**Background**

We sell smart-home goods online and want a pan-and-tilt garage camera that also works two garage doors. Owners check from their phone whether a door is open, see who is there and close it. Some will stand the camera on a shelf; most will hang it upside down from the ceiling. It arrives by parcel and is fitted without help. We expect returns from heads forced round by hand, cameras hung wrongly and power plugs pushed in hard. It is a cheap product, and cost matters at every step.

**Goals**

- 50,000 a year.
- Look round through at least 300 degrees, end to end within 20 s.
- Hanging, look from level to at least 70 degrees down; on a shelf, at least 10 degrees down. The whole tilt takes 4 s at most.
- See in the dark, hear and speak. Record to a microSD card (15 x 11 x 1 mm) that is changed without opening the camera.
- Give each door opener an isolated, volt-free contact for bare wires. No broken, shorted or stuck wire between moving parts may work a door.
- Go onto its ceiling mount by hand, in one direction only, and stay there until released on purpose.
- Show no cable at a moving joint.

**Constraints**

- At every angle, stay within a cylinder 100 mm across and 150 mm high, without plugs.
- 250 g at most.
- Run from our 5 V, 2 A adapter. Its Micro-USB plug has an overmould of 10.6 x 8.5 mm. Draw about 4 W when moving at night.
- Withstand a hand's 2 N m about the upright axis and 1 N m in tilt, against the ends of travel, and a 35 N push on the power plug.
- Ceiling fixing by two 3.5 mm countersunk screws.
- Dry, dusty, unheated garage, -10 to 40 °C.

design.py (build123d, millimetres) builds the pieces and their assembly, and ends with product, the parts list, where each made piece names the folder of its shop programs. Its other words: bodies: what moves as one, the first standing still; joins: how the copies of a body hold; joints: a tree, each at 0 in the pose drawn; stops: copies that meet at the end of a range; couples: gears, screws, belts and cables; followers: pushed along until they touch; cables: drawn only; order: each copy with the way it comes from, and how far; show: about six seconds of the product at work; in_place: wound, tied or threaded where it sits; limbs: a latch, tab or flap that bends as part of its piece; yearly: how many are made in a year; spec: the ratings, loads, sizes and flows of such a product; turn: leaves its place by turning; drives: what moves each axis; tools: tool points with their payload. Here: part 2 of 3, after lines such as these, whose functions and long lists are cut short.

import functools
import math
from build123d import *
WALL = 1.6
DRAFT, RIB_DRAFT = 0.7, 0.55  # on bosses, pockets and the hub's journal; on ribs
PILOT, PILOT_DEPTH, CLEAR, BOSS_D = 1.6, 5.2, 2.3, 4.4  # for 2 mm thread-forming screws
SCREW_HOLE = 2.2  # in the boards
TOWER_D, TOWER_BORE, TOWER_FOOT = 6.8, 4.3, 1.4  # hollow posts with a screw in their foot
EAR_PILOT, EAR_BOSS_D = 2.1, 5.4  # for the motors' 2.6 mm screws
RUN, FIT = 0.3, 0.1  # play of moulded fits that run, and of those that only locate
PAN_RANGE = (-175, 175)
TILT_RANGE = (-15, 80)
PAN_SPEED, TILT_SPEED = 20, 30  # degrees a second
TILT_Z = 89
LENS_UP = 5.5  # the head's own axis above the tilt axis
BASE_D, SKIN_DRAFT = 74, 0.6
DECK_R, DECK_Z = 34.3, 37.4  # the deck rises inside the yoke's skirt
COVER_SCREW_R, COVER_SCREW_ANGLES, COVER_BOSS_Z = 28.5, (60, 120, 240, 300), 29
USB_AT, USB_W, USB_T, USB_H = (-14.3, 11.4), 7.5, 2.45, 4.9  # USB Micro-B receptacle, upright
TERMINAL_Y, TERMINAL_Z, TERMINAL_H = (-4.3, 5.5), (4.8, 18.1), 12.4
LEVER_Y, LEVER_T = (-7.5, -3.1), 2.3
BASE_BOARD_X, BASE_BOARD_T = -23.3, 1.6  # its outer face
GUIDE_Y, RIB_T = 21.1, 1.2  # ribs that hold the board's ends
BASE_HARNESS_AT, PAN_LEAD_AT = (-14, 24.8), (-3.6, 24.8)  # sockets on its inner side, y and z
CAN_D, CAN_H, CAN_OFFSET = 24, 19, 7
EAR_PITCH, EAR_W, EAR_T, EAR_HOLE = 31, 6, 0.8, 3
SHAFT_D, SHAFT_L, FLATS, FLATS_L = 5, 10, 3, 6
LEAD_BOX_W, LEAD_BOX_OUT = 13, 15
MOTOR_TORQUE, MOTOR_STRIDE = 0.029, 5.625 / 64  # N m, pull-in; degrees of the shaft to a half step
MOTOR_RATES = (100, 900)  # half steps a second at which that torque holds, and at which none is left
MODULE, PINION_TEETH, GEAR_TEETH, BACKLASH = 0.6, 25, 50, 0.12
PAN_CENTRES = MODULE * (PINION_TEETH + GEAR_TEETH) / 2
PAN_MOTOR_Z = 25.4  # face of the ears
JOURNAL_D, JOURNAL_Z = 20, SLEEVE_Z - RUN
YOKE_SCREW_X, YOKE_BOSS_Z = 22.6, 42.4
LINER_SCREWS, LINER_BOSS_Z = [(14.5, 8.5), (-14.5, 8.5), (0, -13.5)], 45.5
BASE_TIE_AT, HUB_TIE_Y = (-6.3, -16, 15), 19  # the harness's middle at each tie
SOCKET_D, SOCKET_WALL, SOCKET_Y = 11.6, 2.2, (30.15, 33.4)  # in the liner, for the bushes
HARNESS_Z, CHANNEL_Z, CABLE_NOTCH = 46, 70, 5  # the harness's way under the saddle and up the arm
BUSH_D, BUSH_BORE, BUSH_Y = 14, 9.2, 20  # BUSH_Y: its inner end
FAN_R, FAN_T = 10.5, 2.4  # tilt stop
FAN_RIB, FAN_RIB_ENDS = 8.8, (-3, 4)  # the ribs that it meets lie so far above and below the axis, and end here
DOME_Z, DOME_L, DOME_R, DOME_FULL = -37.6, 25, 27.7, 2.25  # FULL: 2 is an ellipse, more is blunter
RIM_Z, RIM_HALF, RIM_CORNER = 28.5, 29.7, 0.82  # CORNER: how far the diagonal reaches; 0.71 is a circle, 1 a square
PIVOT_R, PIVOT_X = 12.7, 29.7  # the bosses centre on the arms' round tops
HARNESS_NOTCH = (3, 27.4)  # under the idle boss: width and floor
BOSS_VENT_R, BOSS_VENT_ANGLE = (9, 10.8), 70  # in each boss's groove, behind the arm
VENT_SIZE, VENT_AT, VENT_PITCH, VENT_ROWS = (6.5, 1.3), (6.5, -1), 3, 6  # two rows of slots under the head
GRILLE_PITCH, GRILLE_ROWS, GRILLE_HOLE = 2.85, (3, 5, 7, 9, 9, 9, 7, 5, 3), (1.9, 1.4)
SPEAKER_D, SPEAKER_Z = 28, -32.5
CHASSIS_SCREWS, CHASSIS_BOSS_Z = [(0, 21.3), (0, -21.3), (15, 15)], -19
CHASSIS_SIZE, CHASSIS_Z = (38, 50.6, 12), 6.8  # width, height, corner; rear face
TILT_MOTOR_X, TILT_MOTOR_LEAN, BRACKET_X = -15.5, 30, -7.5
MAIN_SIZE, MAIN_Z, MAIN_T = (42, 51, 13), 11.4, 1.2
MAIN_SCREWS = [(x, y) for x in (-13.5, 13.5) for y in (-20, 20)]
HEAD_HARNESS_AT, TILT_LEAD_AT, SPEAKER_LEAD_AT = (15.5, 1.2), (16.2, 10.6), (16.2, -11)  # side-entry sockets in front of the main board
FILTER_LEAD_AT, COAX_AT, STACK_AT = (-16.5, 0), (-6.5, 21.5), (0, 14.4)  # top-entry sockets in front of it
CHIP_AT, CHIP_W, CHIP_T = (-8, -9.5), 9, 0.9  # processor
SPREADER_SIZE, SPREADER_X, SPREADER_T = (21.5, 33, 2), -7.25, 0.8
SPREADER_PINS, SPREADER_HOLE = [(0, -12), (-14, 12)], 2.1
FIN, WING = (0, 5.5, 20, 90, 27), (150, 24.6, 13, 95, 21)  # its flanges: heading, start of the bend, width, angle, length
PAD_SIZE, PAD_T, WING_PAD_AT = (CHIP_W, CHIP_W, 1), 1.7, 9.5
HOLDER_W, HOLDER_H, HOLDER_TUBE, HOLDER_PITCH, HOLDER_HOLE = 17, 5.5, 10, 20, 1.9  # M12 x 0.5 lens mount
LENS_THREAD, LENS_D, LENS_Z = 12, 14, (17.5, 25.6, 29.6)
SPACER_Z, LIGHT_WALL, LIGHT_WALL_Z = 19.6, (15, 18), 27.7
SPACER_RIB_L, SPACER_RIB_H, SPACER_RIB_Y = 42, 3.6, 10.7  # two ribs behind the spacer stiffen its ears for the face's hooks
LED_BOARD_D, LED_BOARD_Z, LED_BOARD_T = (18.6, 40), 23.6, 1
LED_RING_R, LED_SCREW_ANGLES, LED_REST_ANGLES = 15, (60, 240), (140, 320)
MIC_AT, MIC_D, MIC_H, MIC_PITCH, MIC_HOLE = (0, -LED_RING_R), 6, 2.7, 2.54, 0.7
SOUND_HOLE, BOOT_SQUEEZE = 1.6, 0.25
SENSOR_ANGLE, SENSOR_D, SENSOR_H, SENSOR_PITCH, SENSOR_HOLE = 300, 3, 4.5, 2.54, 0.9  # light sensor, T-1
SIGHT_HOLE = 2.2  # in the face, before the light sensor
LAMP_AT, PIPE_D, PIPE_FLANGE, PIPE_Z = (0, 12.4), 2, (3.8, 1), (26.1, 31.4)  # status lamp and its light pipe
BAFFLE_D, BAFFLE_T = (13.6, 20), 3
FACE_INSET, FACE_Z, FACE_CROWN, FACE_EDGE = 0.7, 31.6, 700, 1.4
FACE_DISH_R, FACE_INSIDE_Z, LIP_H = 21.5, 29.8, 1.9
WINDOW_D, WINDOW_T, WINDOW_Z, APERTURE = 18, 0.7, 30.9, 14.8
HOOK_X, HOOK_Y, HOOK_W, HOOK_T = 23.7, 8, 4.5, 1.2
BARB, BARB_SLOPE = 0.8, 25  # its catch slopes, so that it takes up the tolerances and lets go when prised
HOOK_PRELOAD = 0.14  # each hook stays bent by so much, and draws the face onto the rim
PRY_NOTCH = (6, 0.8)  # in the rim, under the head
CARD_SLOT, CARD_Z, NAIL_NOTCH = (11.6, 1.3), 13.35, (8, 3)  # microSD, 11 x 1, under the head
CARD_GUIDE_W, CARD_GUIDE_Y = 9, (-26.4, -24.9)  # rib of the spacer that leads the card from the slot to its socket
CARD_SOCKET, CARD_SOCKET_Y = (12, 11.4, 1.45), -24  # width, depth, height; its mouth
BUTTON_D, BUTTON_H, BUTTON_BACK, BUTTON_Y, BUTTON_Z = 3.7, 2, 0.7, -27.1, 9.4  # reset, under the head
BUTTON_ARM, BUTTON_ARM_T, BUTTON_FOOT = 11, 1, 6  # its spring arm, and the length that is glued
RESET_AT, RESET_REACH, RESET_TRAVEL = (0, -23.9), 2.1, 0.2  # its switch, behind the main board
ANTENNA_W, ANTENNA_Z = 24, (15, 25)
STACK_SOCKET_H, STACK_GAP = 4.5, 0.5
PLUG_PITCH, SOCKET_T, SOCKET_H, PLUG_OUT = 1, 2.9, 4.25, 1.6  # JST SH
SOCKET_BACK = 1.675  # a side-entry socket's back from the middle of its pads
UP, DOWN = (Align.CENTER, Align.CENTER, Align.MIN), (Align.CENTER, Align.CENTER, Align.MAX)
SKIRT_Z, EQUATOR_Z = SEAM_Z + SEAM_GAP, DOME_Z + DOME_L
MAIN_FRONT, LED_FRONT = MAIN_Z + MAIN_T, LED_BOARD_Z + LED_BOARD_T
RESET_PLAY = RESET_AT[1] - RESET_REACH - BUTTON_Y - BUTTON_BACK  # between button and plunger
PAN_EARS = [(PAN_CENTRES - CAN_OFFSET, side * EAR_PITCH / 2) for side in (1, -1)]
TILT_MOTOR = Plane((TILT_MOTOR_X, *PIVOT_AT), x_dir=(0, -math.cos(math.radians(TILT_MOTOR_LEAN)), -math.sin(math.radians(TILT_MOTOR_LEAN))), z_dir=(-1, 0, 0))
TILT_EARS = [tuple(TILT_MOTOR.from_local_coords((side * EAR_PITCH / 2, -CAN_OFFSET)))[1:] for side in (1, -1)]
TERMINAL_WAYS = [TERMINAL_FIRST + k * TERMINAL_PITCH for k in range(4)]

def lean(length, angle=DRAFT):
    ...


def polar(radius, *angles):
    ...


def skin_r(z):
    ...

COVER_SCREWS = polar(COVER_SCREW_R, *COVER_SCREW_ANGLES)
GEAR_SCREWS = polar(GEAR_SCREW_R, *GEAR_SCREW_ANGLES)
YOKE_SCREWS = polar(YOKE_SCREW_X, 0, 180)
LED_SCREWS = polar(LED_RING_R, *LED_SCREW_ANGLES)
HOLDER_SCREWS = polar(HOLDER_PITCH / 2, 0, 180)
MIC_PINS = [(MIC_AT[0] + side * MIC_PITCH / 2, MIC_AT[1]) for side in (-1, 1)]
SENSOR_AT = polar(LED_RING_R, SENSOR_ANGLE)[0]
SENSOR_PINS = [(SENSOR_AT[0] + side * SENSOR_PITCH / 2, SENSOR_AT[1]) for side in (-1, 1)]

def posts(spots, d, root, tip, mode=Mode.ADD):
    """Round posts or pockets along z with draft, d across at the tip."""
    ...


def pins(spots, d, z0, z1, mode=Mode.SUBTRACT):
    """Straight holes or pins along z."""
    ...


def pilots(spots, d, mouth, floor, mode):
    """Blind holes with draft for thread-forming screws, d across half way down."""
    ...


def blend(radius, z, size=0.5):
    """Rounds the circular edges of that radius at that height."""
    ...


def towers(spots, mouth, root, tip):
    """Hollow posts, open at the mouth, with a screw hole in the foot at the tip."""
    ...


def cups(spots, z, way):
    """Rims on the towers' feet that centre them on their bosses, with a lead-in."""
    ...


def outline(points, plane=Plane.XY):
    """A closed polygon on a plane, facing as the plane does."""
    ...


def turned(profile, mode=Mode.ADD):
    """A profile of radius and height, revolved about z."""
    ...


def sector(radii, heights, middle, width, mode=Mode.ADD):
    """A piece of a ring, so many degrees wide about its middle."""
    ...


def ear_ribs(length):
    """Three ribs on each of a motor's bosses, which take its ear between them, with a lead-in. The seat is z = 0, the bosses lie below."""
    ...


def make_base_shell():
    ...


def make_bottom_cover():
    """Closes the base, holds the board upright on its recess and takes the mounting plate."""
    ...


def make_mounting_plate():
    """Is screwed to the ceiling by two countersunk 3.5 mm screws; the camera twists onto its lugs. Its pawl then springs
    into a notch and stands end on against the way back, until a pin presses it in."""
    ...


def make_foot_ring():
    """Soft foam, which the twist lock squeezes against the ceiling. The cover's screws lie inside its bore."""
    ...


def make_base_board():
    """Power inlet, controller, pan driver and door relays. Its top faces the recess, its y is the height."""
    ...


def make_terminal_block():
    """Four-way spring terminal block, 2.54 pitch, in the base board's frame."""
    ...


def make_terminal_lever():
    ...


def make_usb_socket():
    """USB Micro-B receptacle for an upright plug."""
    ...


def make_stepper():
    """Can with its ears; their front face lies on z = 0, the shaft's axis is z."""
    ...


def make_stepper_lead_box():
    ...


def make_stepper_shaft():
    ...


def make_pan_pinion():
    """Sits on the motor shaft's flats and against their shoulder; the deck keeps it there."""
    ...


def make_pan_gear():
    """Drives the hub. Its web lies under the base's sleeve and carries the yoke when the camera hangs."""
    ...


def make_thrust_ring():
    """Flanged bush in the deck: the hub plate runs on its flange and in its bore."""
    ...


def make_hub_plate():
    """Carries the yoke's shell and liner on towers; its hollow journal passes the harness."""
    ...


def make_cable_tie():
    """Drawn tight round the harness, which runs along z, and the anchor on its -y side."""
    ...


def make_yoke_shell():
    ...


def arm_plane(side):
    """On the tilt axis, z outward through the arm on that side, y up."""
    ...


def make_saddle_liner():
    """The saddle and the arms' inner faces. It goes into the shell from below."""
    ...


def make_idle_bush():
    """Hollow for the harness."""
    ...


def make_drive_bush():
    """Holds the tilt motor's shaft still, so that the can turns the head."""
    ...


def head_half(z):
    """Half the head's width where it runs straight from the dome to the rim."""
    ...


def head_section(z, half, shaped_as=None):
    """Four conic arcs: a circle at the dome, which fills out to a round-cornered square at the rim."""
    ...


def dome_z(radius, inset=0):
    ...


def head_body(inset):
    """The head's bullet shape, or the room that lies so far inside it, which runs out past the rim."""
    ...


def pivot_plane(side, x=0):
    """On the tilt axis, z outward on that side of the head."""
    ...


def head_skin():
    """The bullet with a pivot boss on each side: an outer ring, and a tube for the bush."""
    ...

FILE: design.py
@functools.cache
def head_room():
    """The room in the head, round the speaker's seat, the chassis's bosses and the tilt stops."""
    with BuildPart() as room:
        add(head_body(WALL))
        rim_r = SPEAKER_D / 2 + 0.15
        turned([(rim_r - 1.35, DOME_Z), (rim_r - 1.3, SPEAKER_Z), (rim_r, SPEAKER_Z), (rim_r + 0.05, SPEAKER_Z + 1.9), (rim_r + 0.35, SPEAKER_Z + 2.2),
                (rim_r + 1.3, SPEAKER_Z + 2.2), (rim_r + 1.45, DOME_Z)], Mode.SUBTRACT)
        posts(CHASSIS_SCREWS, BOSS_D, DOME_Z, CHASSIS_BOSS_Z, Mode.SUBTRACT)
        pilots(CHASSIS_SCREWS, PILOT, CHASSIS_BOSS_Z, CHASSIS_BOSS_Z - 7.5, Mode.ADD)
        for y, end in zip((FAN_RIB, -FAN_RIB), FAN_RIB_ENDS):  # the bushes' fans meet these ribs end on
            with BuildSketch(Plane.XY.offset(end)):
                with Locations(*[(side * (BUSH_Y - RUN + 5), y - LENS_UP) for side in (1, -1)]):
                    Rectangle(10, RIB_T)
            extrude(amount=DOME_Z + 7 - end, taper=-RIB_DRAFT, mode=Mode.SUBTRACT)
    return room.part


@functools.cache
def grille_holes():
    outer_r, inner_r = (d / 2 for d in GRILLE_HOLE)
    slope = (outer_r - inner_r) / WALL
    with BuildPart() as holes:
        for row, count in enumerate(GRILLE_ROWS):
            for k in range(count):
                x, y = (k - count // 2) * GRILLE_PITCH, (row - len(GRILLE_ROWS) // 2) * GRILLE_PITCH
                if x or y:
                    with Locations((x, y, dome_z(math.hypot(x, y)) - 0.8)):
                        Cone(outer_r + 0.8 * slope, inner_r - 0.7 * slope, WALL + 1.5, rotation=(0, 0, math.degrees(math.atan2(y, x))), align=UP)
    return holes.part


def pivot_bore(side):
    """Runs on a bush. Two vents lie in the groove round it, and on the idle side a notch below it takes the harness as the head goes down between the arms."""
    with BuildPart() as bore:
        with Locations(pivot_plane(side, BUSH_Y + FAN_T)):
            Cylinder(BUSH_D / 2, PIVOT_X + 1 - BUSH_Y - FAN_T, align=UP)
        with BuildPart(mode=Mode.PRIVATE) as vents:
            for middle in (90, 270):
                sector(BOSS_VENT_R, (0, PIVOT_X + 1 - BUSH_Y), middle, BOSS_VENT_ANGLE)
        add(pivot_plane(side, BUSH_Y) * vents.part)
        if side > 0:
            with Locations(pivot_plane(side, HARNESS_NOTCH[1])):
                Box(PIVOT_R + 0.6, HARNESS_NOTCH[0], PIVOT_X + 1 - HARNESS_NOTCH[1], align=(Align.MAX, Align.CENTER, Align.MIN))
    return bore.part


def underside_holes():
    """Card slot with room for a fingernail, reset hole, vents, and a notch to prise the face off."""
    with BuildPart() as holes:
        with BuildSketch(Plane.XZ.offset(-BUTTON_Y - 1.5)):
            with Locations((0, CARD_Z)):
                RectangleRounded(*CARD_SLOT, 0.4)
            with Locations((0, CARD_Z + NAIL_NOTCH[1] / 2)):
                RectangleRounded(*NAIL_NOTCH, 1)
            with Locations((0, RIM_Z - PRY_NOTCH[1] / 2)):
                Rectangle(*PRY_NOTCH)
            with Locations((0, BUTTON_Z)):
                Circle((BUTTON_D + RUN) / 2)
        extrude(amount=5)
        with BuildSketch(Plane.XZ.offset(DOME_R - 4.5)):
            with Locations((0, VENT_AT[1])), GridLocations(2 * VENT_AT[0], VENT_PITCH, 2, VENT_ROWS):
                SlotOverall(*VENT_SIZE)
        extrude(amount=7)
    return holes.part


def make_head_shell():
    with BuildPart() as shell:
        add(head_skin())
        for hollow in (head_room(), pivot_bore(1), pivot_bore(-1), underside_holes(), grille_holes()):
            add(hollow, mode=Mode.SUBTRACT)
    return shell.part


def bracket_side():
    """The room beside the chassis in which the motor's brackets stand; both its faces have draft."""
    with BuildPart() as side:
        plan = [(BRACKET_X, CHASSIS_Z), (BRACKET_X - 50, CHASSIS_Z + lean(50)), (BRACKET_X - 50, CHASSIS_Z - 30), (BRACKET_X - lean(30), CHASSIS_Z - 30)]
        extrude(outline(plan, Plane.XZ), CHASSIS_SIZE[1] / 2 + 2, both=True)
    return side.part


def make_chassis():
    """Carries the tilt motor behind and the main board in front."""
    front, ear_x = CHASSIS_Z + WALL, TILT_MOTOR_X + EAR_T
    with BuildPart() as chassis:
        with BuildSketch(Plane.XY.offset(CHASSIS_Z)):
            RectangleRounded(*CHASSIS_SIZE)
            with Locations((11.6, -1)):
                RectangleRounded(12.4, 23, 1, mode=Mode.SUBTRACT)  # passes the spreader's fin, and air
            with PolarLocations(WING[1] - 1.6, 1, WING[0]):
                Rectangle(TOWER_D, WING[2] + 1, align=(Align.MIN, Align.CENTER), mode=Mode.SUBTRACT)  # passes its wing
        extrude(amount=WALL)
        add(bracket_side(), mode=Mode.SUBTRACT)
        with BuildPart():
            with BuildSketch(Plane.YZ.offset(BRACKET_X + 0.5)):
                for y, z in TILT_EARS:
                    with Locations((y, z)):
                        Circle(EAR_BOSS_D / 2 + 0.1)
                    with Locations((y + math.copysign(0.6, y), z)):
                        Rectangle(2.1, front - z, align=(Align.CENTER, Align.MIN))
            extrude(amount=ear_x - BRACKET_X - 0.5, taper=DRAFT)
            add(TILT_MOTOR.location * Pos(0, -CAN_OFFSET, -EAR_T) * ear_ribs(BRACKET_X + 0.5 - ear_x))
            with Locations(*[Location((ear_x, y, z), (0, 90, 0)) for y, z in TILT_EARS]):
                Cylinder(EAR_PILOT / 2, 10, align=UP, mode=Mode.SUBTRACT)
            add(bracket_side(), mode=Mode.INTERSECT)
        towers(CHASSIS_SCREWS, front, CHASSIS_Z, CHASSIS_BOSS_Z)
        cups(CHASSIS_SCREWS, CHASSIS_BOSS_Z, -1)
        posts(MAIN_SCREWS, BOSS_D, front, MAIN_Z)
        pins(MAIN_SCREWS, PILOT, CHASSIS_Z, MAIN_Z)
        pins(SPREADER_PINS, SPREADER_HOLE - 2 * FIT, front, front + 1.4, Mode.ADD)
    return chassis.part


def flange_place(heading, reach, width, angle, length):
    """On the inner face of one of the spreader's flanges, where its bend ends; x runs along it. The bend's radius is one thickness."""
    return Rot(0, 0, heading) * Pos(reach, 0, -SPREADER_T) * Rot(0, angle, 0) * Pos(0, 0, SPREADER_T)


def make_heat_spreader():
    """Takes the processor's heat through a pad. Its fin gives it to the air in the dome, and its wing, through a second pad, to the shell."""
    with BuildPart() as spreader:
        with BuildSketch() as plate:
            with Locations((SPREADER_X, 0)):
                RectangleRounded(*SPREADER_SIZE)
            corners = plate.vertices()
            for heading, reach, width, *_ in (FIN, WING):
                Rectangle(reach, width, rotation=heading, align=(Align.MIN, Align.CENTER))
            roots = [Plane.YZ.rotated((0, 0, heading)).offset(reach) for heading, reach, *_ in (FIN, WING)]
            fillet([corner for corner in plate.vertices() if all(root.to_local_coords(corner.center()).Z < -0.1 for root in roots)
                    and all(corner.distance_to(old) > 0.01 for old in corners)], SPREADER_T)
        extrude(amount=SPREADER_T)
        for flange, root in zip((FIN, WING), roots):
            _, _, width, angle, length = flange
            with BuildSketch(root):
                Rectangle(width, SPREADER_T, align=(Align.CENTER, Align.MIN))
            revolve(axis=Axis(root.from_local_coords((0, -SPREADER_T)), root.x_dir), revolution_arc=angle)
            with BuildSketch(Plane(flange_place(*flange))) as leg:
                Rectangle(length, width, align=(Align.MIN, Align.CENTER))
                fillet(leg.vertices().group_by(Axis.X)[-1], SPREADER_SIZE[2])
            extrude(amount=SPREADER_T)
        pins(SPREADER_PINS, SPREADER_HOLE, 0, SPREADER_T)
    return spreader.part


def make_thermal_pad():
    """Squeezed between the spreader and the processor or the shell."""
    with BuildPart() as pad:
        with BuildSketch():
            RectangleRounded(*PAD_SIZE)
        extrude(amount=PAD_T)
    return pad.part


def make_processor():
    """Camera processor with its memory, QFN."""
    with BuildPart() as chip:
        Box(CHIP_W, CHIP_W, CHIP_T, align=DOWN)
    return chip.part


def make_main_board():
    """Image sensor, radio and sockets on top; processor, converters and drivers underneath."""
    with BuildPart() as board:
        with BuildSketch():
            RectangleRounded(*MAIN_SIZE)
        extrude(amount=MAIN_T)
        pins(MAIN_SCREWS, SCREW_HOLE, 0, MAIN_T)
        pins(HOLDER_SCREWS, HOLDER_HOLE, 0, MAIN_T)
    return board.part


def make_lens_holder():
    """M12 x 0.5 lens mount with a switched infrared filter."""
    with BuildPart() as holder:
        with BuildSketch():
            RectangleRounded(HOLDER_W, HOLDER_W, 1)
            SlotCenterToCenter(HOLDER_PITCH, 4)
        extrude(amount=HOLDER_H)
        Cylinder(LENS_D / 2 + 0.1, HOLDER_TUBE, align=UP)
        Box(HOLDER_W - 2.4, HOLDER_W - 2.4, 2, align=UP, mode=Mode.SUBTRACT)  # room for the sensor
        Box(7, 7, HOLDER_H, align=UP, mode=Mode.SUBTRACT)
        pins([(0, 0)], LENS_THREAD, LENS_Z[0] - MAIN_FRONT - 1, HOLDER_TUBE)
        pins(HOLDER_SCREWS, 1.35, 0, HOLDER_H - 0.7)
    return holder.part


def make_lens():
    """3.6 mm f/2.4, M12 x 0.5."""
    rear, neck, front = LENS_Z
    with BuildPart() as lens:
        turned([(0, rear), (LENS_THREAD / 2, rear), (LENS_THREAD / 2, neck), (LENS_D / 2, neck), (LENS_D / 2, front - 0.4), (LENS_D / 2 - 0.4, front),
                (5.5, front), (4.2, front - 0.8), (4.2, front - 1.6), (0, front - 1.6)])
    return lens.part


def make_lens_glass():
    """The lens's front element."""
    seat = LENS_Z[2] - 1.6
    with BuildPart() as glass:
        with BuildSketch(Plane.XZ):
            with BuildLine():
                Polyline((0, seat + 1.5), (0, seat), (4.2, seat), (4.2, seat + 0.7))
                TangentArc((0, seat + 1.5), (4.2, seat + 0.7), tangent=(1, 0))
            make_face()
        revolve(axis=Axis.Z)
    return glass.part


def make_led_spacer():
    """Clamps the main board, carries the LED board, walls its light off from the lens, guides the card and takes the face's hooks."""
    front = SPACER_Z + WALL
    with BuildPart() as spacer:
        with BuildSketch(Plane.XY.offset(SPACER_Z)):
            RectangleRounded(*(2 * v + TOWER_D + 0.6 for v in MAIN_SCREWS[-1]), TOWER_D / 2 + 0.3)
            RectangleRounded(2 * HOOK_X + 4.4, 2 * HOOK_Y + HOOK_W + 4, 2.5)
            with Locations((0, CARD_GUIDE_Y[0] - 0.2)):
                RectangleRounded(CARD_GUIDE_W + 1, TOWER_D, 0.5, align=(Align.CENTER, Align.MIN))
            window = HOOK_T + BARB + HOOK_PRELOAD + 2 * RUN
            with GridLocations(2 * (HOOK_X + RUN) - window, 2 * HOOK_Y, 2, 2):
                Rectangle(window, HOOK_W + 2 * RUN, mode=Mode.SUBTRACT)
            with Locations(STACK_AT):
                RectangleRounded(8, 6, 1, mode=Mode.SUBTRACT)
            with Locations((FILTER_LEAD_AT[0] + 1.7, FILTER_LEAD_AT[1])):
                RectangleRounded(9, 8, 1, mode=Mode.SUBTRACT)
        extrude(amount=WALL)
        with BuildSketch(Plane.XY.offset(SPACER_Z)):
            with GridLocations(0, 2 * SPACER_RIB_Y, 1, 2):
                Rectangle(SPACER_RIB_L, RIB_T)
        extrude(amount=-SPACER_RIB_H, taper=RIB_DRAFT)
        posts([(0, 0)], LIGHT_WALL[1], front, LIGHT_WALL_Z)
        blend(LIGHT_WALL[1] / 2 + lean(LIGHT_WALL_Z - front), front)
        posts([(0, 0)], LIGHT_WALL[0], SPACER_Z, LIGHT_WALL_Z, Mode.SUBTRACT)
        posts(LED_SCREWS, BOSS_D, front, LED_BOARD_Z)
        pins(LED_SCREWS, PILOT, SPACER_Z, LED_BOARD_Z)
        posts(polar(LED_RING_R, *LED_REST_ANGLES), 2, front, LED_BOARD_Z)
        towers(MAIN_SCREWS, front, SPACER_Z, MAIN_FRONT)
        with BuildPart() as guide:
            with BuildSketch(Plane.XY.offset(CARD_Z + CARD_SLOT[1] / 2)):
                with Locations((0, CARD_GUIDE_Y[0])):
                    Rectangle(CARD_GUIDE_W, CARD_GUIDE_Y[1] - CARD_GUIDE_Y[0], align=(Align.CENTER, Align.MIN))
            extrude(amount=SPACER_Z - CARD_Z - CARD_SLOT[1] / 2, taper=-DRAFT)
            chamfer(guide.edges().group_by(Axis.Z)[0].sort_by(Axis.Y)[0], 0.8)
    return spacer.part


def make_led_board():
    """Six infrared LEDs, light sensor, status lamp and microphone."""
    with BuildPart() as board:
        with BuildSketch():
            Circle(LED_BOARD_D[1] / 2)
            Circle(LED_BOARD_D[0] / 2, mode=Mode.SUBTRACT)
        extrude(amount=LED_BOARD_T)
        pins(LED_SCREWS, SCREW_HOLE, 0, LED_BOARD_T)
        pins(MIC_PINS, MIC_HOLE, 0, LED_BOARD_T)
        pins(SENSOR_PINS, SENSOR_HOLE, 0, LED_BOARD_T)
    return board.part


def make_light_baffle():
    """Foam between the light wall and the face, tight round the lens."""
    with BuildPart() as baffle:
        with BuildSketch():
            Circle(BAFFLE_D[1] / 2)
            Circle(BAFFLE_D[0] / 2, mode=Mode.SUBTRACT)
        extrude(amount=BAFFLE_T)
    return baffle.part


def make_microphone():
    """Electret capsule on pins."""
    with BuildPart() as capsule:
        Cylinder(MIC_D / 2, MIC_H, align=UP)
        fillet(capsule.edges().group_by(Axis.Z)[-1], 0.25)
        pins([(0, 0)], 0.8, MIC_H - 0.5, MIC_H)
        pins(polar(MIC_PITCH / 2, 0, 180), 0.4, -2, 0, Mode.ADD)
    return capsule.part


def make_microphone_boot():
    """Grips the capsule and seals on the face round the sound hole."""
    top, bore_r = FACE_INSIDE_Z - LED_FRONT + BOOT_SQUEEZE, MIC_D / 2 - 0.2
    with BuildPart() as boot:
        turned([(bore_r + 0.3, 0), (bore_r + 1.2, 0), (bore_r + 1.1, MIC_H + 1.1), (2.4, MIC_H + 1.2), (2.3, top), (1.2, top), (1.3, MIC_H + 0.1), (bore_r, MIC_H), (bore_r, 0.3)])
    return boot.part


def make_light_sensor():
    """Phototransistor for visible light, T-1, with its leads clipped."""
    with BuildPart() as sensor:
        Cylinder(SENSOR_D / 2, SENSOR_H, align=UP)
        fillet(sensor.edges().group_by(Axis.Z)[-1], SENSOR_D / 2 - 0.1)
        pins(polar(SENSOR_PITCH / 2, 0, 180), 0.4, -2, 0, Mode.ADD)
    return sensor.part


def make_sensor_boot():
    """Black sleeve from the board to the face, so that the light sensor sees the room and none of the infrared LEDs."""
    top, bore_r = FACE_INSIDE_Z - LED_FRONT + BOOT_SQUEEZE, SENSOR_D / 2 - 0.1
    with BuildPart() as boot:
        turned([(bore_r + 0.3, 0), (bore_r + 1.2, 0), (bore_r + 1.1, top - 0.4), (bore_r + 0.7, top), (bore_r, top), (bore_r, 0.3)])
    return boot.part


@functools.cache
def face_skin():
    """The crowned plate with its rounded edge."""
    half = RIM_HALF - FACE_INSET
    with BuildPart() as plate:
        add(Solid.make_loft([head_section(RIM_Z, half), head_section(FACE_Z + 1, half - 0.3, RIM_Z)]))
        with Locations(Location((0, 0, FACE_Z - FACE_CROWN), (90, 0, 90))):
            Sphere(FACE_CROWN, mode=Mode.INTERSECT)
        fillet(plate.faces().sort_by(Axis.Z)[-1].outer_wire().edges(), FACE_EDGE)
    return plate.part


def make_front_cover():
    """The black face, which passes infrared."""
    lip_z, crest = RIM_Z - LIP_H, SPACER_Z - lean(BARB, BARB_SLOPE)
    barb_x, tip = HOOK_X + RUN + HOOK_PRELOAD + BARB, crest - 2.6
    with BuildPart() as cover:
        add(face_skin())
        with BuildPart():  # lips that centre it in the shell
            add(Solid.make_loft([head_section(z, head_half(z) - WALL - 0.15) for z in (lip_z, RIM_Z)]))
            add(Solid.make_loft([head_section(z, head_half(lip_z) - WALL - inset, lip_z) for z, inset in ((lip_z, 1.3), (RIM_Z, 1.4))]), mode=Mode.SUBTRACT)
            Box(BASE_D, 2 * HOOK_Y + HOOK_W + 6, BASE_D, mode=Mode.SUBTRACT)
        turned([(0, RIM_Z), (FACE_DISH_R + 1, RIM_Z), (FACE_DISH_R - 0.5, FACE_INSIDE_Z), (0, FACE_INSIDE_Z)], Mode.SUBTRACT)
        pins([(0, 0)], WINDOW_D + 0.3, WINDOW_Z, FACE_Z)
        pins([(0, 0)], APERTURE, FACE_INSIDE_Z, FACE_Z)
        pins([MIC_AT], SOUND_HOLE, FACE_INSIDE_Z, FACE_Z)
        pins([SENSOR_AT], SIGHT_HOLE, FACE_INSIDE_Z, FACE_Z)
        pins([LAMP_AT], PIPE_D + 2 * FIT, FACE_INSIDE_Z, FACE_Z)
        hook = [(HOOK_X, RIM_Z + 0.2), (HOOK_X, SPACER_Z + lean(RUN + HOOK_PRELOAD, BARB_SLOPE)), (barb_x, crest), (barb_x, crest - 0.3), (HOOK_X - 0.1, tip),
                (HOOK_X - HOOK_T + 0.1, tip), (HOOK_X - HOOK_T - 0.1, RIM_Z + 0.2)]
        for side in (1, -1):
            for y in (HOOK_Y, -HOOK_Y):
                with BuildPart():
                    extrude(outline([(side * x, z) for x, z in hook], Plane.XZ.offset(-y)), HOOK_W, both=True)
                    flanks = [(y + way * (HOOK_W / 2 - slim), z) for way, slim, z in ((-1, 0, FACE_Z), (1, 0, FACE_Z), (1, 0.2, tip - 0.2), (-1, 0.2, tip - 0.2))]
                    extrude(outline(flanks, Plane.YZ), RIM_HALF, both=True, mode=Mode.INTERSECT)
    return cover.part


def make_light_pipe():
    """Brings the status lamp's light through the face, which would block it."""
    (flange_d, flange_t), (rear, front), radius = PIPE_FLANGE, PIPE_Z, PIPE_D / 2
    back = FACE_INSIDE_Z - flange_t
    with BuildPart() as pipe:
        turned([(0, rear), (radius - 0.05, rear), (radius, back), (flange_d / 2, back), (flange_d / 2, FACE_INSIDE_Z), (radius, FACE_INSIDE_Z),
                (radius, front - 0.2), (radius - 0.2, front), (0, front)])
    return pipe.part


def make_lens_window():
    with BuildPart() as window:
        Cylinder(WINDOW_D / 2, WINDOW_T, align=UP)
    return window.part


def make_reset_button():
    """Stands in the hole under the head on a spring arm, clear of its switch. Pressed home it is below the skin, which takes the finger."""
    radius = BUTTON_D / 2
    with BuildPart() as button:
        with BuildSketch():
            Rectangle(BUTTON_D - 0.7, BUTTON_ARM + BUTTON_FOOT, align=(Align.CENTER, Align.MAX))
        extrude(amount=-BUTTON_ARM_T)
        turned([(0, -BUTTON_BACK), (radius, -BUTTON_BACK), (radius - 0.05, BUTTON_H - 0.3), (radius - 0.35, BUTTON_H), (0, BUTTON_H)])
    return button.part


def make_reset_switch():
    """Side-push tact switch; its plunger points to +y."""
    with BuildPart() as switch:
        Box(3.5, 2.9, 1.35, align=UP)
        with Locations((0, -RESET_TRAVEL, 0.7)):
            Box(1.8, 2, 0.9, align=(Align.CENTER, Align.MIN, Align.CENTER), mode=Mode.SUBTRACT)
    return switch.part


def make_reset_plunger():
    with BuildPart() as plunger:
        with Locations((0, 0, 0.7)):
            Box(1.7, RESET_REACH, 0.8, align=(Align.CENTER, Align.MIN, Align.CENTER))
    return plunger.part


def make_speaker():
    """Pressed basket with its magnet and solder tags; the sound goes to +z."""
    with BuildPart() as basket:
        turned([(0, -2.6), (11, -2.6), (11.2, -0.6), (SPEAKER_D / 2, -0.6), (SPEAKER_D / 2, -1.1), (11.7, -1.1), (11.4, -3.1), (6.75, -3.1), (6.75, -4.6), (6.35, -5), (0, -5)])
        pins(polar(8.9, *range(30, 360, 60)), 2.2, -3.1, -2.6)
        with Locations((-8.9, 0, -3.1)):
            Box(3.6, 5, 0.6, align=DOWN)
    return basket.part


def make_speaker_cone():
    """Cone with the gasket on its rim."""
    with BuildPart() as cone:
        turned([(0, -0.8), (2.5, -1.1), (4.9, -2), (9.2, -0.6), (SPEAKER_D / 2, -0.6), (SPEAKER_D / 2, 0), (12, 0), (12, -0.35), (9.2, -0.35), (4.9, -1.7), (2.5, -0.85), (0, -0.55)])
    return cone.part


def make_antenna():
    """Flexible circuit, as it lies under the shell's crown."""
    with BuildPart() as antenna:
        for inset, mode in ((WALL + 0.03, Mode.ADD), (WALL + 0.33, Mode.SUBTRACT)):
            add(Solid.make_loft([head_section(z, head_half(z) - inset) for z in (ANTENNA_Z[0] - 1, sum(ANTENNA_Z) / 2, ANTENNA_Z[1] + 1)]), mode=mode)
        with Locations((0, 0, ANTENNA_Z[0])):
            Box(ANTENNA_W, RIM_HALF, ANTENNA_Z[1] - ANTENNA_Z[0], align=(Align.CENTER, Align.MIN, Align.MIN), mode=Mode.INTERSECT)
    return antenna.part


# ---------------------------------------------------------------- connectors and screws


def make_socket(ways):
    """JST SH header with a key slot; the side-entry kind lies on the side opposite the slot."""
    width = (ways - 1) * PLUG_PITCH
    with BuildPart() as socket:
        Box(width + 3, SOCKET_T, SOCKET_H, align=UP)
        with Locations((0, 0, SOCKET_H)):
            Box(width + 1.8, SOCKET_T - 1, SOCKET_H - 1, align=DOWN, mode=Mode.SUBTRACT)
        with Locations((0, 1, SOCKET_H)):
            Box(0.8, 1, 2, align=DOWN, mode=Mode.SUBTRACT)
    return socket.part


def make_plug(ways):
    """JST SH housing, as it sits in its header."""
    width = (ways - 1) * PLUG_PITCH
    with BuildPart() as plug:
        with Locations((0, 0, SOCKET_H)):
            Box(width + 1.8, SOCKET_T - 0.96, SOCKET_H - 1.2, align=DOWN)
            Box(width + 2, SOCKET_T - 0.1, PLUG_OUT, align=UP)
        with Locations((0, 0.9, SOCKET_H)):
            Box(0.7, 0.9, 1.8, align=DOWN)
    return plug.part


def make_coax_socket():
    """U.FL receptacle."""
    with BuildPart() as socket:
        Box(2.6, 2.6, 0.35, align=UP)
        Cylinder(1, 1.25, align=UP)
    return socket.part


def make_coax_plug():
    """U.FL plug; its cable leaves along x."""
    with BuildPart() as plug:
        pins([(0, 0)], 2.9, 0.35, 2.4, Mode.ADD)
        with Locations((0, 0, 1.8)):
            Box(3.4, 1.4, 1.2, align=(Align.MIN, Align.CENTER, Align.CENTER))
        pins([(0, 0)], 2, 0, 1.25)
    return plug.part


def make_stack_header():
    """Raised pin header, 2 x 3 at 2 mm, from the main board to the LED board."""
    height = LED_BOARD_Z - MAIN_FRONT - STACK_SOCKET_H - STACK_GAP
    with BuildPart() as header:
        Box(6, 4, height, align=UP)
        with GridLocations(2, 2, 3, 2):
            Box(0.5, 0.5, height + 3.9, align=UP)
    return header.part


def make_stack_socket():
    with BuildPart() as socket:
        Box(6.4, 4.2, STACK_SOCKET_H, align=DOWN)
        with Locations((0, 0, -0.6)), GridLocations(2, 2, 3, 2):
            Box(0.5, 0.5, STACK_SOCKET_H, align=DOWN, mode=Mode.SUBTRACT)
    return socket.part


def make_card_socket():
    """microSD socket, push-push; its mouth lies on y = 0."""
    width, depth, height = CARD_SOCKET
    with BuildPart() as socket:
        Box(width, depth, height, align=(Align.CENTER, Align.MIN, Align.MIN))
        with Locations((0, 0, CARD_Z - MAIN_FRONT)):
            Box(11.2, depth - 0.8, 1.1, align=(Align.CENTER, Align.MIN, Align.CENTER), mode=Mode.SUBTRACT)
    return socket.part


def make_screw(d, length):
    """Thread-forming pan head screw with a cross recess."""
    head_r, head_h = 0.95 * d, 0.83 * d
    with BuildPart() as screw:
        turned([(0, -length), (0.1 * d, -length), (d / 2, 0.8 * d - length), (d / 2, 0), (head_r, 0), (head_r, 0.48 * d), (0.65 * d, head_h), (0, head_h)])
        with Locations((0, 0, head_h)):
            for turn in (0, 90):
                Box(d, 0.22 * d, 0.45 * d, rotation=(0, 0, turn), align=DOWN, mode=Mode.SUBTRACT)
    return screw.part


# ---------------------------------------------------------------- where the pieces stand

FLIP = Rot(180, 0, 0)
HEAD = Plane((0, 0, TILT_Z + LENS_UP), x_dir=(0, 1, 0), z_dir=(1, 0, 0)).location
BASE_BOARD = Plane((BASE_BOARD_X + BASE_BOARD_T, 0, 0), x_dir=(0, -1, 0), z_dir=(-1, 0, 0)).location
PORT = BASE_BOARD * Pos(0, 0, BASE_BOARD_T)
PAN_MOTOR = Location((PAN_CENTRES, 0, PAN_MOTOR_Z), (0, 0, -90))
BASE_HARNESS = BASE_BOARD * Pos(-BASE_HARNESS_AT[0], BASE_HARNESS_AT[1]) * Rot(0, 0, 180) * FLIP
PAN_LEAD = BASE_BOARD * Pos(-PAN_LEAD_AT[0], PAN_LEAD_AT[1]) * FLIP

HEAD_HARNESS, TILT_LEAD, SPEAKER_LEAD = (HEAD * Pos(x - SOCKET_BACK, y, MAIN_FRONT + SOCKET_T / 2) * Plane.YZ.location for x, y in (HEAD_HARNESS_AT, TILT_LEAD_AT, SPEAKER_LEAD_AT))
SPREADER = HEAD * Pos(0, 0, CHASSIS_Z + WALL)
FILTER_LEAD = HEAD * Pos(*FILTER_LEAD_AT, MAIN_FRONT) * Rot(0, 0, 90)
COAX = HEAD * Pos(*COAX_AT, MAIN_FRONT)
SPEAKER = HEAD * Pos(0, 0, SPEAKER_Z) * Rot(0, 180, 0)
BUTTON = HEAD * Location((0, BUTTON_Y, BUTTON_Z), (90 + math.degrees(math.atan2(RIM_HALF - DOME_R, RIM_Z - EQUATOR_Z)), 0, 0))
TIES = Location(BASE_TIE_AT), Location((0, HUB_TIE_Y, HARNESS_Z), (90, 0, 0))

if __name__ == "__main__":
    stepper, lead_box, shaft, lever = make_stepper(), make_stepper_lead_box(), make_stepper_shaft(), make_terminal_lever()
    screw_5, screw_6, screw_7, motor_screw, holder_screw = make_screw(2, 5), make_screw(2, 6), make_screw(2, 7), make_screw(2.6, 6), make_screw(1.7, 5)
    socket_6, socket_5, socket_2 = (make_socket(ways) for ways in (6, 5, 2))
    plug_6, plug_5, plug_2 = (make_plug(ways) for ways in (6, 5, 2))
    tie, thermal_pad = make_cable_tie(), make_thermal_pad()
    assembly = Compound(children=[
        Location() * make_base_shell(),  # Base shell-1
        Location() * make_bottom_cover(),  # Bottom cover-1
        Location() * make_mounting_plate(),  # Mounting plate-1
        Location() * make_foot_ring(),  # Foot ring-1
        *[Pos(x, y, COVER_BOSS_Z - TOWER_FOOT) * FLIP * screw_6 for x, y in COVER_SCREWS],  # Cover screw
        BASE_BOARD * make_base_board(),  # Base board-1
        PORT * make_terminal_block(),  # Terminal block-1
        *[PORT * Pos(-LEVER_Y[1], z, TERMINAL_H) * lever for z in TERMINAL_WAYS],  # Terminal lever
        PORT * Pos(-USB_AT[0], USB_AT[1]) * make_usb_socket(),  # Power socket-1
        BASE_HARNESS * socket_6,  # Harness socket-1
        HEAD_HARNESS * socket_6,  # Harness side socket-1
        *[place * plug_6 for place in (BASE_HARNESS, HEAD_HARNESS)],  # Harness plug
        PAN_LEAD * socket_5,  # Motor socket-1
        TILT_LEAD * socket_5,  # Motor side socket-1
        *[place * plug_5 for place in (PAN_LEAD, TILT_LEAD)],  # Motor plug
        *[place * stepper for place in (PAN_MOTOR, HEAD * TILT_MOTOR.location)],  # Stepper
        *[place * lead_box for place in (PAN_MOTOR, HEAD * TILT_MOTOR.location)],  # Stepper lead box
        Pos(PAN_CENTRES, 0, PAN_MOTOR_Z) * shaft,  # Stepper shaft-1
        arm_plane(-1).offset(-TILT_MOTOR_X).location * shaft,  # Stepper shaft-2
        *[Pos(x, y, PAN_MOTOR_Z - EAR_T) * FLIP * motor_screw for x, y in PAN_EARS],  # Motor screw
        *[HEAD * Location((TILT_MOTOR_X, y, z), (0, -90, 0)) * motor_screw for y, z in TILT_EARS],  # Motor screw
        Pos(PAN_CENTRES, 0, PAN_MOTOR_Z + SHAFT_L - FLATS_L) * make_pan_pinion(),  # Pan pinion-1
        Pos(0, 0, JOURNAL_Z - WALL) * make_pan_gear(),  # Pan gear-1
        *[Pos(x, y, JOURNAL_Z - WALL) * FLIP * screw_6 for x, y in GEAR_SCREWS],  # Gear screw
        Pos(0, 0, DECK_Z) * make_thrust_ring(),  # Thrust ring-1
        Location() * make_hub_plate(),  # Hub plate-1
        *[Pos(x, y, YOKE_BOSS_Z - TOWER_FOOT) * FLIP * screw_6 for x, y in YOKE_SCREWS],  # Yoke screw
        *[Pos(x, y, LINER_BOSS_Z - TOWER_FOOT) * FLIP * screw_6 for x, y in LINER_SCREWS],  # Liner screw
        *[place * tie for place in TIES],  # Cable tie
        Location() * make_yoke_shell(),  # Yoke shell-1
        Location() * make_saddle_liner(),  # Saddle liner-1
        arm_plane(-1).location * make_drive_bush(),  # Drive bush-1
        arm_plane(1).location * make_idle_bush(),  # Idle bush-1
        HEAD * make_head_shell(),  # Head shell-1
        SPEAKER * make_speaker(),  # Speaker-1
        SPEAKER * make_speaker_cone(),  # Speaker cone-1
        HEAD * make_antenna(),  # Antenna-1
        BUTTON * make_reset_button(),  # Reset button-1
        HEAD * make_chassis(),  # Chassis-1
        *[HEAD * Pos(x, y, CHASSIS_BOSS_Z + TOWER_FOOT) * screw_6 for x, y in CHASSIS_SCREWS],  # Chassis screw
        SPREADER * make_heat_spreader(),  # Heat spreader-1
        SPREADER * Pos(*CHIP_AT, SPREADER_T) * thermal_pad,  # Thermal pad-1
        SPREADER * flange_place(*WING) * Pos(WING_PAD_AT, 0, SPREADER_T) * thermal_pad,  # Thermal pad-2
        HEAD * Pos(0, 0, MAIN_Z) * make_main_board(),  # Main board-1
        HEAD * Pos(*CHIP_AT, MAIN_Z) * make_processor(),  # Processor-1
        HEAD * Pos(*RESET_AT, MAIN_Z) * FLIP * make_reset_switch(),  # Reset switch-1
        HEAD * Pos(*RESET_AT, MAIN_Z) * FLIP * make_reset_plunger(),  # Reset plunger-1
        FILTER_LEAD * socket_2,  # Lead socket-1
        SPEAKER_LEAD * socket_2,  # Lead side socket-1
        *[place * plug_2 for place in (FILTER_LEAD, SPEAKER_LEAD)],  # Lead plug
        COAX * make_coax_socket(),  # Antenna socket-1
        COAX * make_coax_plug(),  # Antenna plug-1
        HEAD * Pos(*STACK_AT, MAIN_FRONT) * make_stack_header(),  # Stack header-1
        HEAD * Pos(0, CARD_SOCKET_Y, MAIN_FRONT) * make_card_socket(),  # Card socket-1
        HEAD * Pos(0, 0, MAIN_FRONT) * make_lens_holder(),  # Lens holder-1
        *[HEAD * Pos(x, y, MAIN_Z) * FLIP * holder_screw for x, y in HOLDER_SCREWS],  # Holder screw
        HEAD * make_lens(),  # Lens-1
        HEAD * make_lens_glass(),  # Lens glass-1
        HEAD * make_led_spacer(),  # LED spacer-1
        *[HEAD * Pos(x, y, MAIN_FRONT + TOWER_FOOT) * screw_7 for x, y in MAIN_SCREWS],  # Board screw
        HEAD * Pos(0, 0, LED_BOARD_Z) * make_led_board(),  # LED board-1
        HEAD * Pos(*STACK_AT, LED_BOARD_Z) * make_stack_socket(),  # Stack socket-1
        *[HEAD * Pos(x, y, LED_FRONT) * screw_5 for x, y in LED_SCREWS],  # LED screw
        HEAD * Pos(*MIC_AT, LED_FRONT) * make_microphone(),  # Microphone-1
        HEAD * Pos(*MIC_AT, LED_FRONT) * make_microphone_boot(),  # Microphone boot-1
        HEAD * Pos(*SENSOR_AT, LED_FRONT) * make_light_sensor(),  # Light sensor-1
        HEAD * Pos(*SENSOR_AT, LED_FRONT) * make_sensor_boot(),  # Sensor boot-1
        HEAD * Pos(0, 0, LIGHT_WALL_Z) * make_light_baffle(),  # Light baffle-1
        HEAD * make_front_cover(),  # Front cover-1
        HEAD * Pos(*LAMP_AT) * make_light_pipe(),  # Light pipe-1
        HEAD * Pos(0, 0, WINDOW_Z) * make_lens_window(),  # Lens window-1
    ])


def copies(name, *numbers):
    return [f"{name}-{k}" for k in numbers]


def at(place, *point):
    return list((place * Pos(*point)).position)


def along(place, *way):
    return list((place * Pos(*way)).position - place.position)


def on_head(point, way):
    return ["head", at(HEAD, *point), along(HEAD, *way)]


def plugged(body, place, way):
    """A cable's end on its plug: way is 1 where it starts, -1 where it arrives."""
    return [body, at(place, 0, 0, SOCKET_H + PLUG_OUT), along(place, 0, 0, way)]


def lead_out(body, motor):
    return [body, at(motor, 0, -CAN_OFFSET - LEAD_BOX_OUT, 5 - CAN_H), along(motor, 0, -1, 0)]


def wires(d, colours, *stations):
    """Wires side by side at the plugs' pitch. A station is a point of their way, and the direction across them."""
    shifts = [(k - (len(colours) - 1) / 2) * PLUG_PITCH for k in range(len(colours))]
    return [{"d": d, "finish": f"{colour} plastic", "through": [[body, list(Vector(point) + Vector(across) * shift), way] for (body, point, way), across in stations]}
            for colour, shift in zip(colours, shifts)]


def running_torque(speed):
    """What a stepper gives at so many degrees a second of its shaft."""
    slow, fast = MOTOR_RATES
    return MOTOR_TORQUE * (fast - speed / MOTOR_STRIDE) / (fast - slow)


def put(names, way, travel=30):
    return {"put": names, "from": way, "travel": travel}


def made(name, material, finish, **more):
    return {name: {"folder": name.lower().replace(" ", "_"), "material": material, "finish": finish, **more}}


def bought(name, what, material, finish, grams, **more):
    return {name: {"bought": what, "material": material, "finish": finish, "grams": grams, **more}}


WHITE, BLACK, NATURAL = "#e9ebee plastic", "black plastic", "#efe9da plastic"
STEPPER = "geared stepper motor 24BYJ48, 5 V 0.2 A, 1:64, can 24 mm, shaft 5 mm"
TERMINAL = "spring terminal block, 4 poles, 2.54 mm, 150 V 2 A, top entry"
LOUDSPEAKER = "film cone speaker 28 mm, 8 ohm, 0.5 W"
TACT_SWITCH = "tact switch EVQP7A, side push, 3.5 x 2.9, 12 V 50 mA"
LENS = "board camera lens M12 x 0.5, 3.6 mm f/2.4"
FRONT, REAR, LEFT, RIGHT, ABOVE, BELOW = [1, 0, 0], [-1, 0, 0], [0, 1, 0], [0, -1, 0], [0, 0, 1], [0, 0, -1]
ARM_WAY = (SOCKET_Y[0] + skin_r(TILT_Z)) / 2 + 0.1  # middle of the idle arm's channel
MOTOR_WIRES = ("red", "orange", "yellow", "#e68fb0", "blue")  # ways 5 to 1 of the plug: the centre taps on 5 V, then the four phases in turn
PAIR = ("red", "black")
GEARING = GEAR_TEETH / PINION_TEETH
SIDE_SOCKETS, SIDE_PLUGS = ([f"{kind} {part}" for kind in ("Harness", "Motor", "Lead")] for part in ("side socket-1", "plug-2"))

product = {
    "name": "Pan-tilt garage camera with two door contacts",
    "yearly": 50000,
    "pieces": {
        **made("Base shell", "ABS", WHITE),
        **made("Bottom cover", "PC", WHITE),
        **made("Mounting plate", "PC", WHITE),  # its pawl holds the camera on the ceiling against a hand
        **made("Foot ring", "foam", "black foam"),
        **made("Base board", "FR4", "green"),
        **made("Pan pinion", "PA6", NATURAL),
        **made("Pan gear", "acetal (POM)", NATURAL),
        **made("Thrust ring", "acetal (POM)", NATURAL),
        **made("Hub plate", "ABS", WHITE),
        **made("Yoke shell", "ABS", WHITE),
        **made("Saddle liner", "ABS", WHITE),
        **made("Drive bush", "acetal (POM)", NATURAL),
        **made("Idle bush", "acetal (POM)", NATURAL),
        **made("Head shell", "ABS", WHITE),
        **made("Reset button", "ABS", WHITE),
        **made("Chassis", "PC-ABS", BLACK),
        **made("Heat spreader", "aluminium 5052-H32", "aluminium"),
        **made("Thermal pad", "silicone", "#8fa9c4 rubber"),  # a soft, ceramic-filled gap pad
        **made("Main board", "FR4", "green"),
        **made("LED spacer", "PC-ABS", BLACK),
        **made("LED board", "FR4", "black"),
        **made("Microphone boot", "silicone", "black rubber"),
        **made("Sensor boot", "silicone", "black rubber"),
        **made("Light baffle", "foam", "black foam"),
        **made("Front cover", "PC", "#0b0b0e plastic"),  # dyed to pass infrared only
        **made("Light pipe", "PC", "clear"),
        **bought("Stepper", STEPPER, "zinc steel", "zinc steel", 25),
        **bought("Stepper lead box", STEPPER, "abs", "blue plastic", 1),
        **bought("Stepper shaft", STEPPER, "brass", "brass", 2),
        **bought("Terminal block", TERMINAL, "PA6", "#3f7a45 plastic", 2.4),
        **bought("Terminal lever", TERMINAL, "PA6", "#f0401e plastic", 0.06),
        **bought("Power socket", "USB Micro-B receptacle, vertical, 5 V 2 A", "steel", "blackened steel", 0.3),
        **bought("Harness socket", "JST SH header BM06B-SRSS-TB, 6 ways, 1 A", "PA6", NATURAL, 0.14),
        **bought("Harness side socket", "JST SH header SM06B-SRSS-TB, side entry, 6 ways, 1 A", "PA6", NATURAL, 0.14),
        **bought("Harness plug", "JST SH plug SHR-06V-S, 6 ways, 1 A", "PA6", WHITE, 0.07),
        **bought("Motor socket", "JST SH header BM05B-SRSS-TB, 5 ways, 1 A", "PA6", NATURAL, 0.12),
        **bought("Motor side socket", "JST SH header SM05B-SRSS-TB, side entry, 5 ways, 1 A", "PA6", NATURAL, 0.12),
        **bought("Motor plug", "JST SH plug SHR-05V-S, 5 ways, 1 A", "PA6", WHITE, 0.06),
        **bought("Lead socket", "JST SH header BM02B-SRSS-TB, 2 ways, 1 A", "PA6", NATURAL, 0.07),
        **bought("Lead side socket", "JST SH header SM02B-SRSS-TB, side entry, 2 ways, 1 A", "PA6", NATURAL, 0.07),
        **bought("Lead plug", "JST SH plug SHR-02V-S, 2 ways, 1 A", "PA6", WHITE, 0.03),
        **bought("Antenna socket", "U.FL coaxial receptacle", "brass", "brass", 0.02),
        **bought("Antenna plug", "U.FL coaxial plug", "brass", "brass", 0.05),
        **bought("Antenna", "self-adhesive flexible antenna 2.4 GHz, 24 x 10", "polyimide", "black", 0.2),
        **bought("Stack header", "raised pin header 2 x 3, 2 mm, 1 A", "PA6", BLACK, 0.3),
        **bought("Stack socket", "pin socket 2 x 3, 2 mm, 1 A", "PA6", BLACK, 0.2),
        **bought("Card socket", "microSD socket, push-push, 12 x 11.4 x 1.45", "zinc steel", "zinc steel", 0.3),
        **bought("Processor", "camera processor chip with 128 MB memory, QFN 9 x 9, 0.6 W", "epoxy", BLACK, 0.2),
        **bought("Reset switch", TACT_SWITCH, "PA6", BLACK, 0.03),
        **bought("Reset plunger", TACT_SWITCH, "PA6", BLACK, 0.005),
        **bought("Speaker", LOUDSPEAKER, "zinc steel", "zinc steel", 5.2),
        **bought("Speaker cone", LOUDSPEAKER, "polyester film", "black", 0.25),
        **bought("Microphone", "electret microphone 6027 on pins, 2 V 0.5 mA, -40 to 85 C", "aluminium", "aluminium", 0.2),
        **bought("Light sensor", "ambient light phototransistor TEPT4400, T-1, 440 to 800 nm, 6 V", "epoxy", "clear", 0.1),
        **bought("Lens holder", "lens holder M12 x 0.5 with switched infrared filter, 3.3 V 0.15 A", "PC", BLACK, 3,
                 threads=[{"male": False, "d": LENS_THREAD, "pitch": 0.5, "from": [0, 0, HOLDER_TUBE], "to": [0, 0, LENS_Z[0] - MAIN_FRONT - 1]}]),
        **bought("Lens", LENS, "PC", BLACK, 3.5, threads=[{"male": True, "d": LENS_THREAD, "pitch": 0.5, "from": [0, 0, LENS_Z[1]], "to": [0, 0, LENS_Z[0]]}]),
        **bought("Lens glass", LENS, "glass", "clear", 0.2),
        **bought("Lens window", "cover glass 18 x 0.7, anti-reflection coated", "glass", "clear", 0.45),
        **bought("Cable tie", "nylon tie 2.5 wide, 80 N, drawn round harness and anchor", "pa66", "natural white nylon", 0.14),
        **{name: {"bought": "TAPPING 2x6"} for name in ("Cover screw", "Gear screw", "Yoke screw", "Liner screw", "Chassis screw")},
        "Board screw": {"bought": "TAPPING 2x7"},
        "LED screw": {"bought": "TAPPING 2x5"},
        "Motor screw": {"bought": "TAPPING 2.6x6"},
        "Holder screw": {"bought": "TAPPING 1.7x5"},
    },
    "bodies": {
        "base": ["Base shell-1"],
        "pan motor shaft": ["Stepper shaft-1", "Pan pinion-1"],
        "yoke": ["Yoke shell-1", "Saddle liner-1", "Hub plate-1", "Pan gear-1", "Drive bush-1", "Idle bush-1", "Stepper shaft-2", "Cable tie-2",
                 *copies("Gear screw", 1, 2, 3), *copies("Yoke screw", 1, 2), *copies("Liner screw", 1, 2, 3)],
        "head": [*(f"{name}-1" for name in ("Head shell", "Speaker", "Speaker cone", "Antenna", "Reset button", "Chassis", "Heat spreader", "Main board",
                                            "Processor", "Reset switch", "Antenna socket", "Antenna plug", "Stack header", "Lens holder", "Lens", "Lens glass", "LED spacer", "LED board",
                                            "Stack socket", "Card socket", "Microphone", "Microphone boot", "Light baffle", "Front cover", "Light pipe", "Lens window",
                                            "Light sensor", "Sensor boot", "Harness side socket", "Motor side socket", "Lead side socket", "Lead socket")),
                 *(f"{name}-2" for name in ("Stepper", "Stepper lead box", "Harness plug", "Motor plug")),
                 *copies("Motor screw", 3, 4), *copies("Chassis screw", 1, 2, 3), *copies("Thermal pad", 1, 2), *copies("Lead plug", 1, 2),
                 *copies("Holder screw", 1, 2), *copies("Board screw", 1, 2, 3, 4), *copies("LED screw", 1, 2)],
        "reset plunger": ["Reset plunger-1"],
    },
    "joins": [
        ["Foot ring-1", "Bottom cover-1", "glue"],
        ["Mounting plate-1", "Bottom cover-1", "snap"],  # a twist lock with a pawl, which the user presses back with a pin
        ["Drive bush-1", "Saddle liner-1", "snap"],
        ["Idle bush-1", "Saddle liner-1", "snap"],
        ["Cable tie-1", "Base shell-1", "tie"],
        ["Cable tie-2", "Hub plate-1", "tie"],
        ["Speaker cone-1", "Head shell-1", "glue"],
        ["Antenna-1", "Head shell-1", "glue"],
        ["Reset button-1", "Head shell-1", "glue"],  # by its foot
        *[[pad, "Heat spreader-1", "glue"] for pad in copies("Thermal pad", 1, 2)],  # by their own tack
        ["Lens window-1", "Front cover-1", "glue"],
        ["Light pipe-1", "Front cover-1", "glue"],
        # The lens's glass and the terminal's levers come fitted in their units
        ["Lens glass-1", "Lens-1", "glue"],
        *[[lever, "Terminal block-1", "snap"] for lever in copies("Terminal lever", 1, 2, 3, 4)],
        ["Lens-1", "Lens holder-1", "glue"],  # locks the thread once it is in focus
        ["Front cover-1", "LED spacer-1", "snap"],
        *[[part, "Base board-1", "solder"] for part in ("Terminal block-1", "Power socket-1", "Harness socket-1", "Motor socket-1")],
        *[[part, "Main board-1", "solder"] for part in ("Processor-1", "Reset switch-1", *SIDE_SOCKETS, "Lead socket-1", "Antenna socket-1", "Stack header-1", "Card socket-1")],
        *[[part, "LED board-1", "solder"] for part in ("Stack socket-1", "Microphone-1", "Light sensor-1")],
        # Plugs hold by their contacts and friction locks, and are pulled by hand
        *[[f"{kind} plug-1", f"{kind} socket-1", "press"] for kind in ("Harness", "Motor", "Lead", "Antenna")],
        *[[plug, socket, "press"] for plug, socket in zip(SIDE_PLUGS, SIDE_SOCKETS)],
    ],
    "joints": [
        {"name": "pan", "type": "hinge", "on": "base", "moves": "yoke", "at": [0, 0, DECK_Z - 3], "axis": ABOVE, "range": list(PAN_RANGE)},
        {"name": "tilt", "type": "hinge", "on": "yoke", "moves": "head", "at": [0, 0, TILT_Z], "axis": RIGHT, "range": list(TILT_RANGE)},
        {"name": "pan motor", "type": "hinge", "on": "base", "moves": "pan motor shaft", "at": [PAN_CENTRES, 0, PAN_MOTOR_Z], "axis": ABOVE},
        {"name": "reset switch", "type": "slide", "on": "head", "moves": "reset plunger", "at": at(HEAD, *RESET_AT, MAIN_Z - 0.7), "axis": ABOVE, "range": [0, RESET_TRAVEL]},
    ],
    "limbs": [{"name": "reset", "of": "Reset button-1", "box": [[-BUTTON_D, -BUTTON_ARM, -BUTTON_D], [BUTTON_D, BUTTON_D, BUTTON_D]],
               "at": at(BUTTON, 0, -BUTTON_ARM, -BUTTON_ARM_T / 2), "axis": RIGHT, "range": [0, math.degrees((RESET_PLAY + RESET_TRAVEL) / (BUTTON_ARM + 1))]}],
    "followers": [{"joint": "reset switch", "between": ["Reset plunger-1", "Reset button-1"], "toward": -1}],  # the switch's own dome returns it
    "stops": [
        *[{"joint": "pan", "at": end, "between": ["Hub plate-1", "Base shell-1"]} for end in PAN_RANGE],
        *[{"joint": "tilt", "at": end, "between": ["Head shell-1", bush]} for end in TILT_RANGE for bush in ("Idle bush-1", "Drive bush-1")],
        {"joint": "reset switch", "at": RESET_TRAVEL, "between": ["Reset plunger-1", "Reset switch-1"]},
    ],
    "couples": [{"follows": "pan motor", "drive": "pan", "ratio": -GEARING, "between": ["Pan pinion-1", "Pan gear-1"]}],
    # Rated is the torque at full speed: 455 half steps a second for pan, 341 for tilt. Peak is the pull-in torque, at 100.
    "drives": [
        {"joint": "pan", "by": ["Stepper-1", "Stepper shaft-1"], "rated": 0.9 * GEARING * running_torque(GEARING * PAN_SPEED), "peak": 0.9 * GEARING * MOTOR_TORQUE,
         "speed": PAN_SPEED, "brake": False},
        {"joint": "tilt", "by": ["Stepper-2", "Stepper shaft-2"], "rated": running_torque(TILT_SPEED), "peak": MOTOR_TORQUE, "speed": TILT_SPEED, "brake": False},
    ],
    "tools": [{"on": "Lens window-1", "at": at(HEAD, 0, 0, FACE_Z), "payload_kg": 0}],
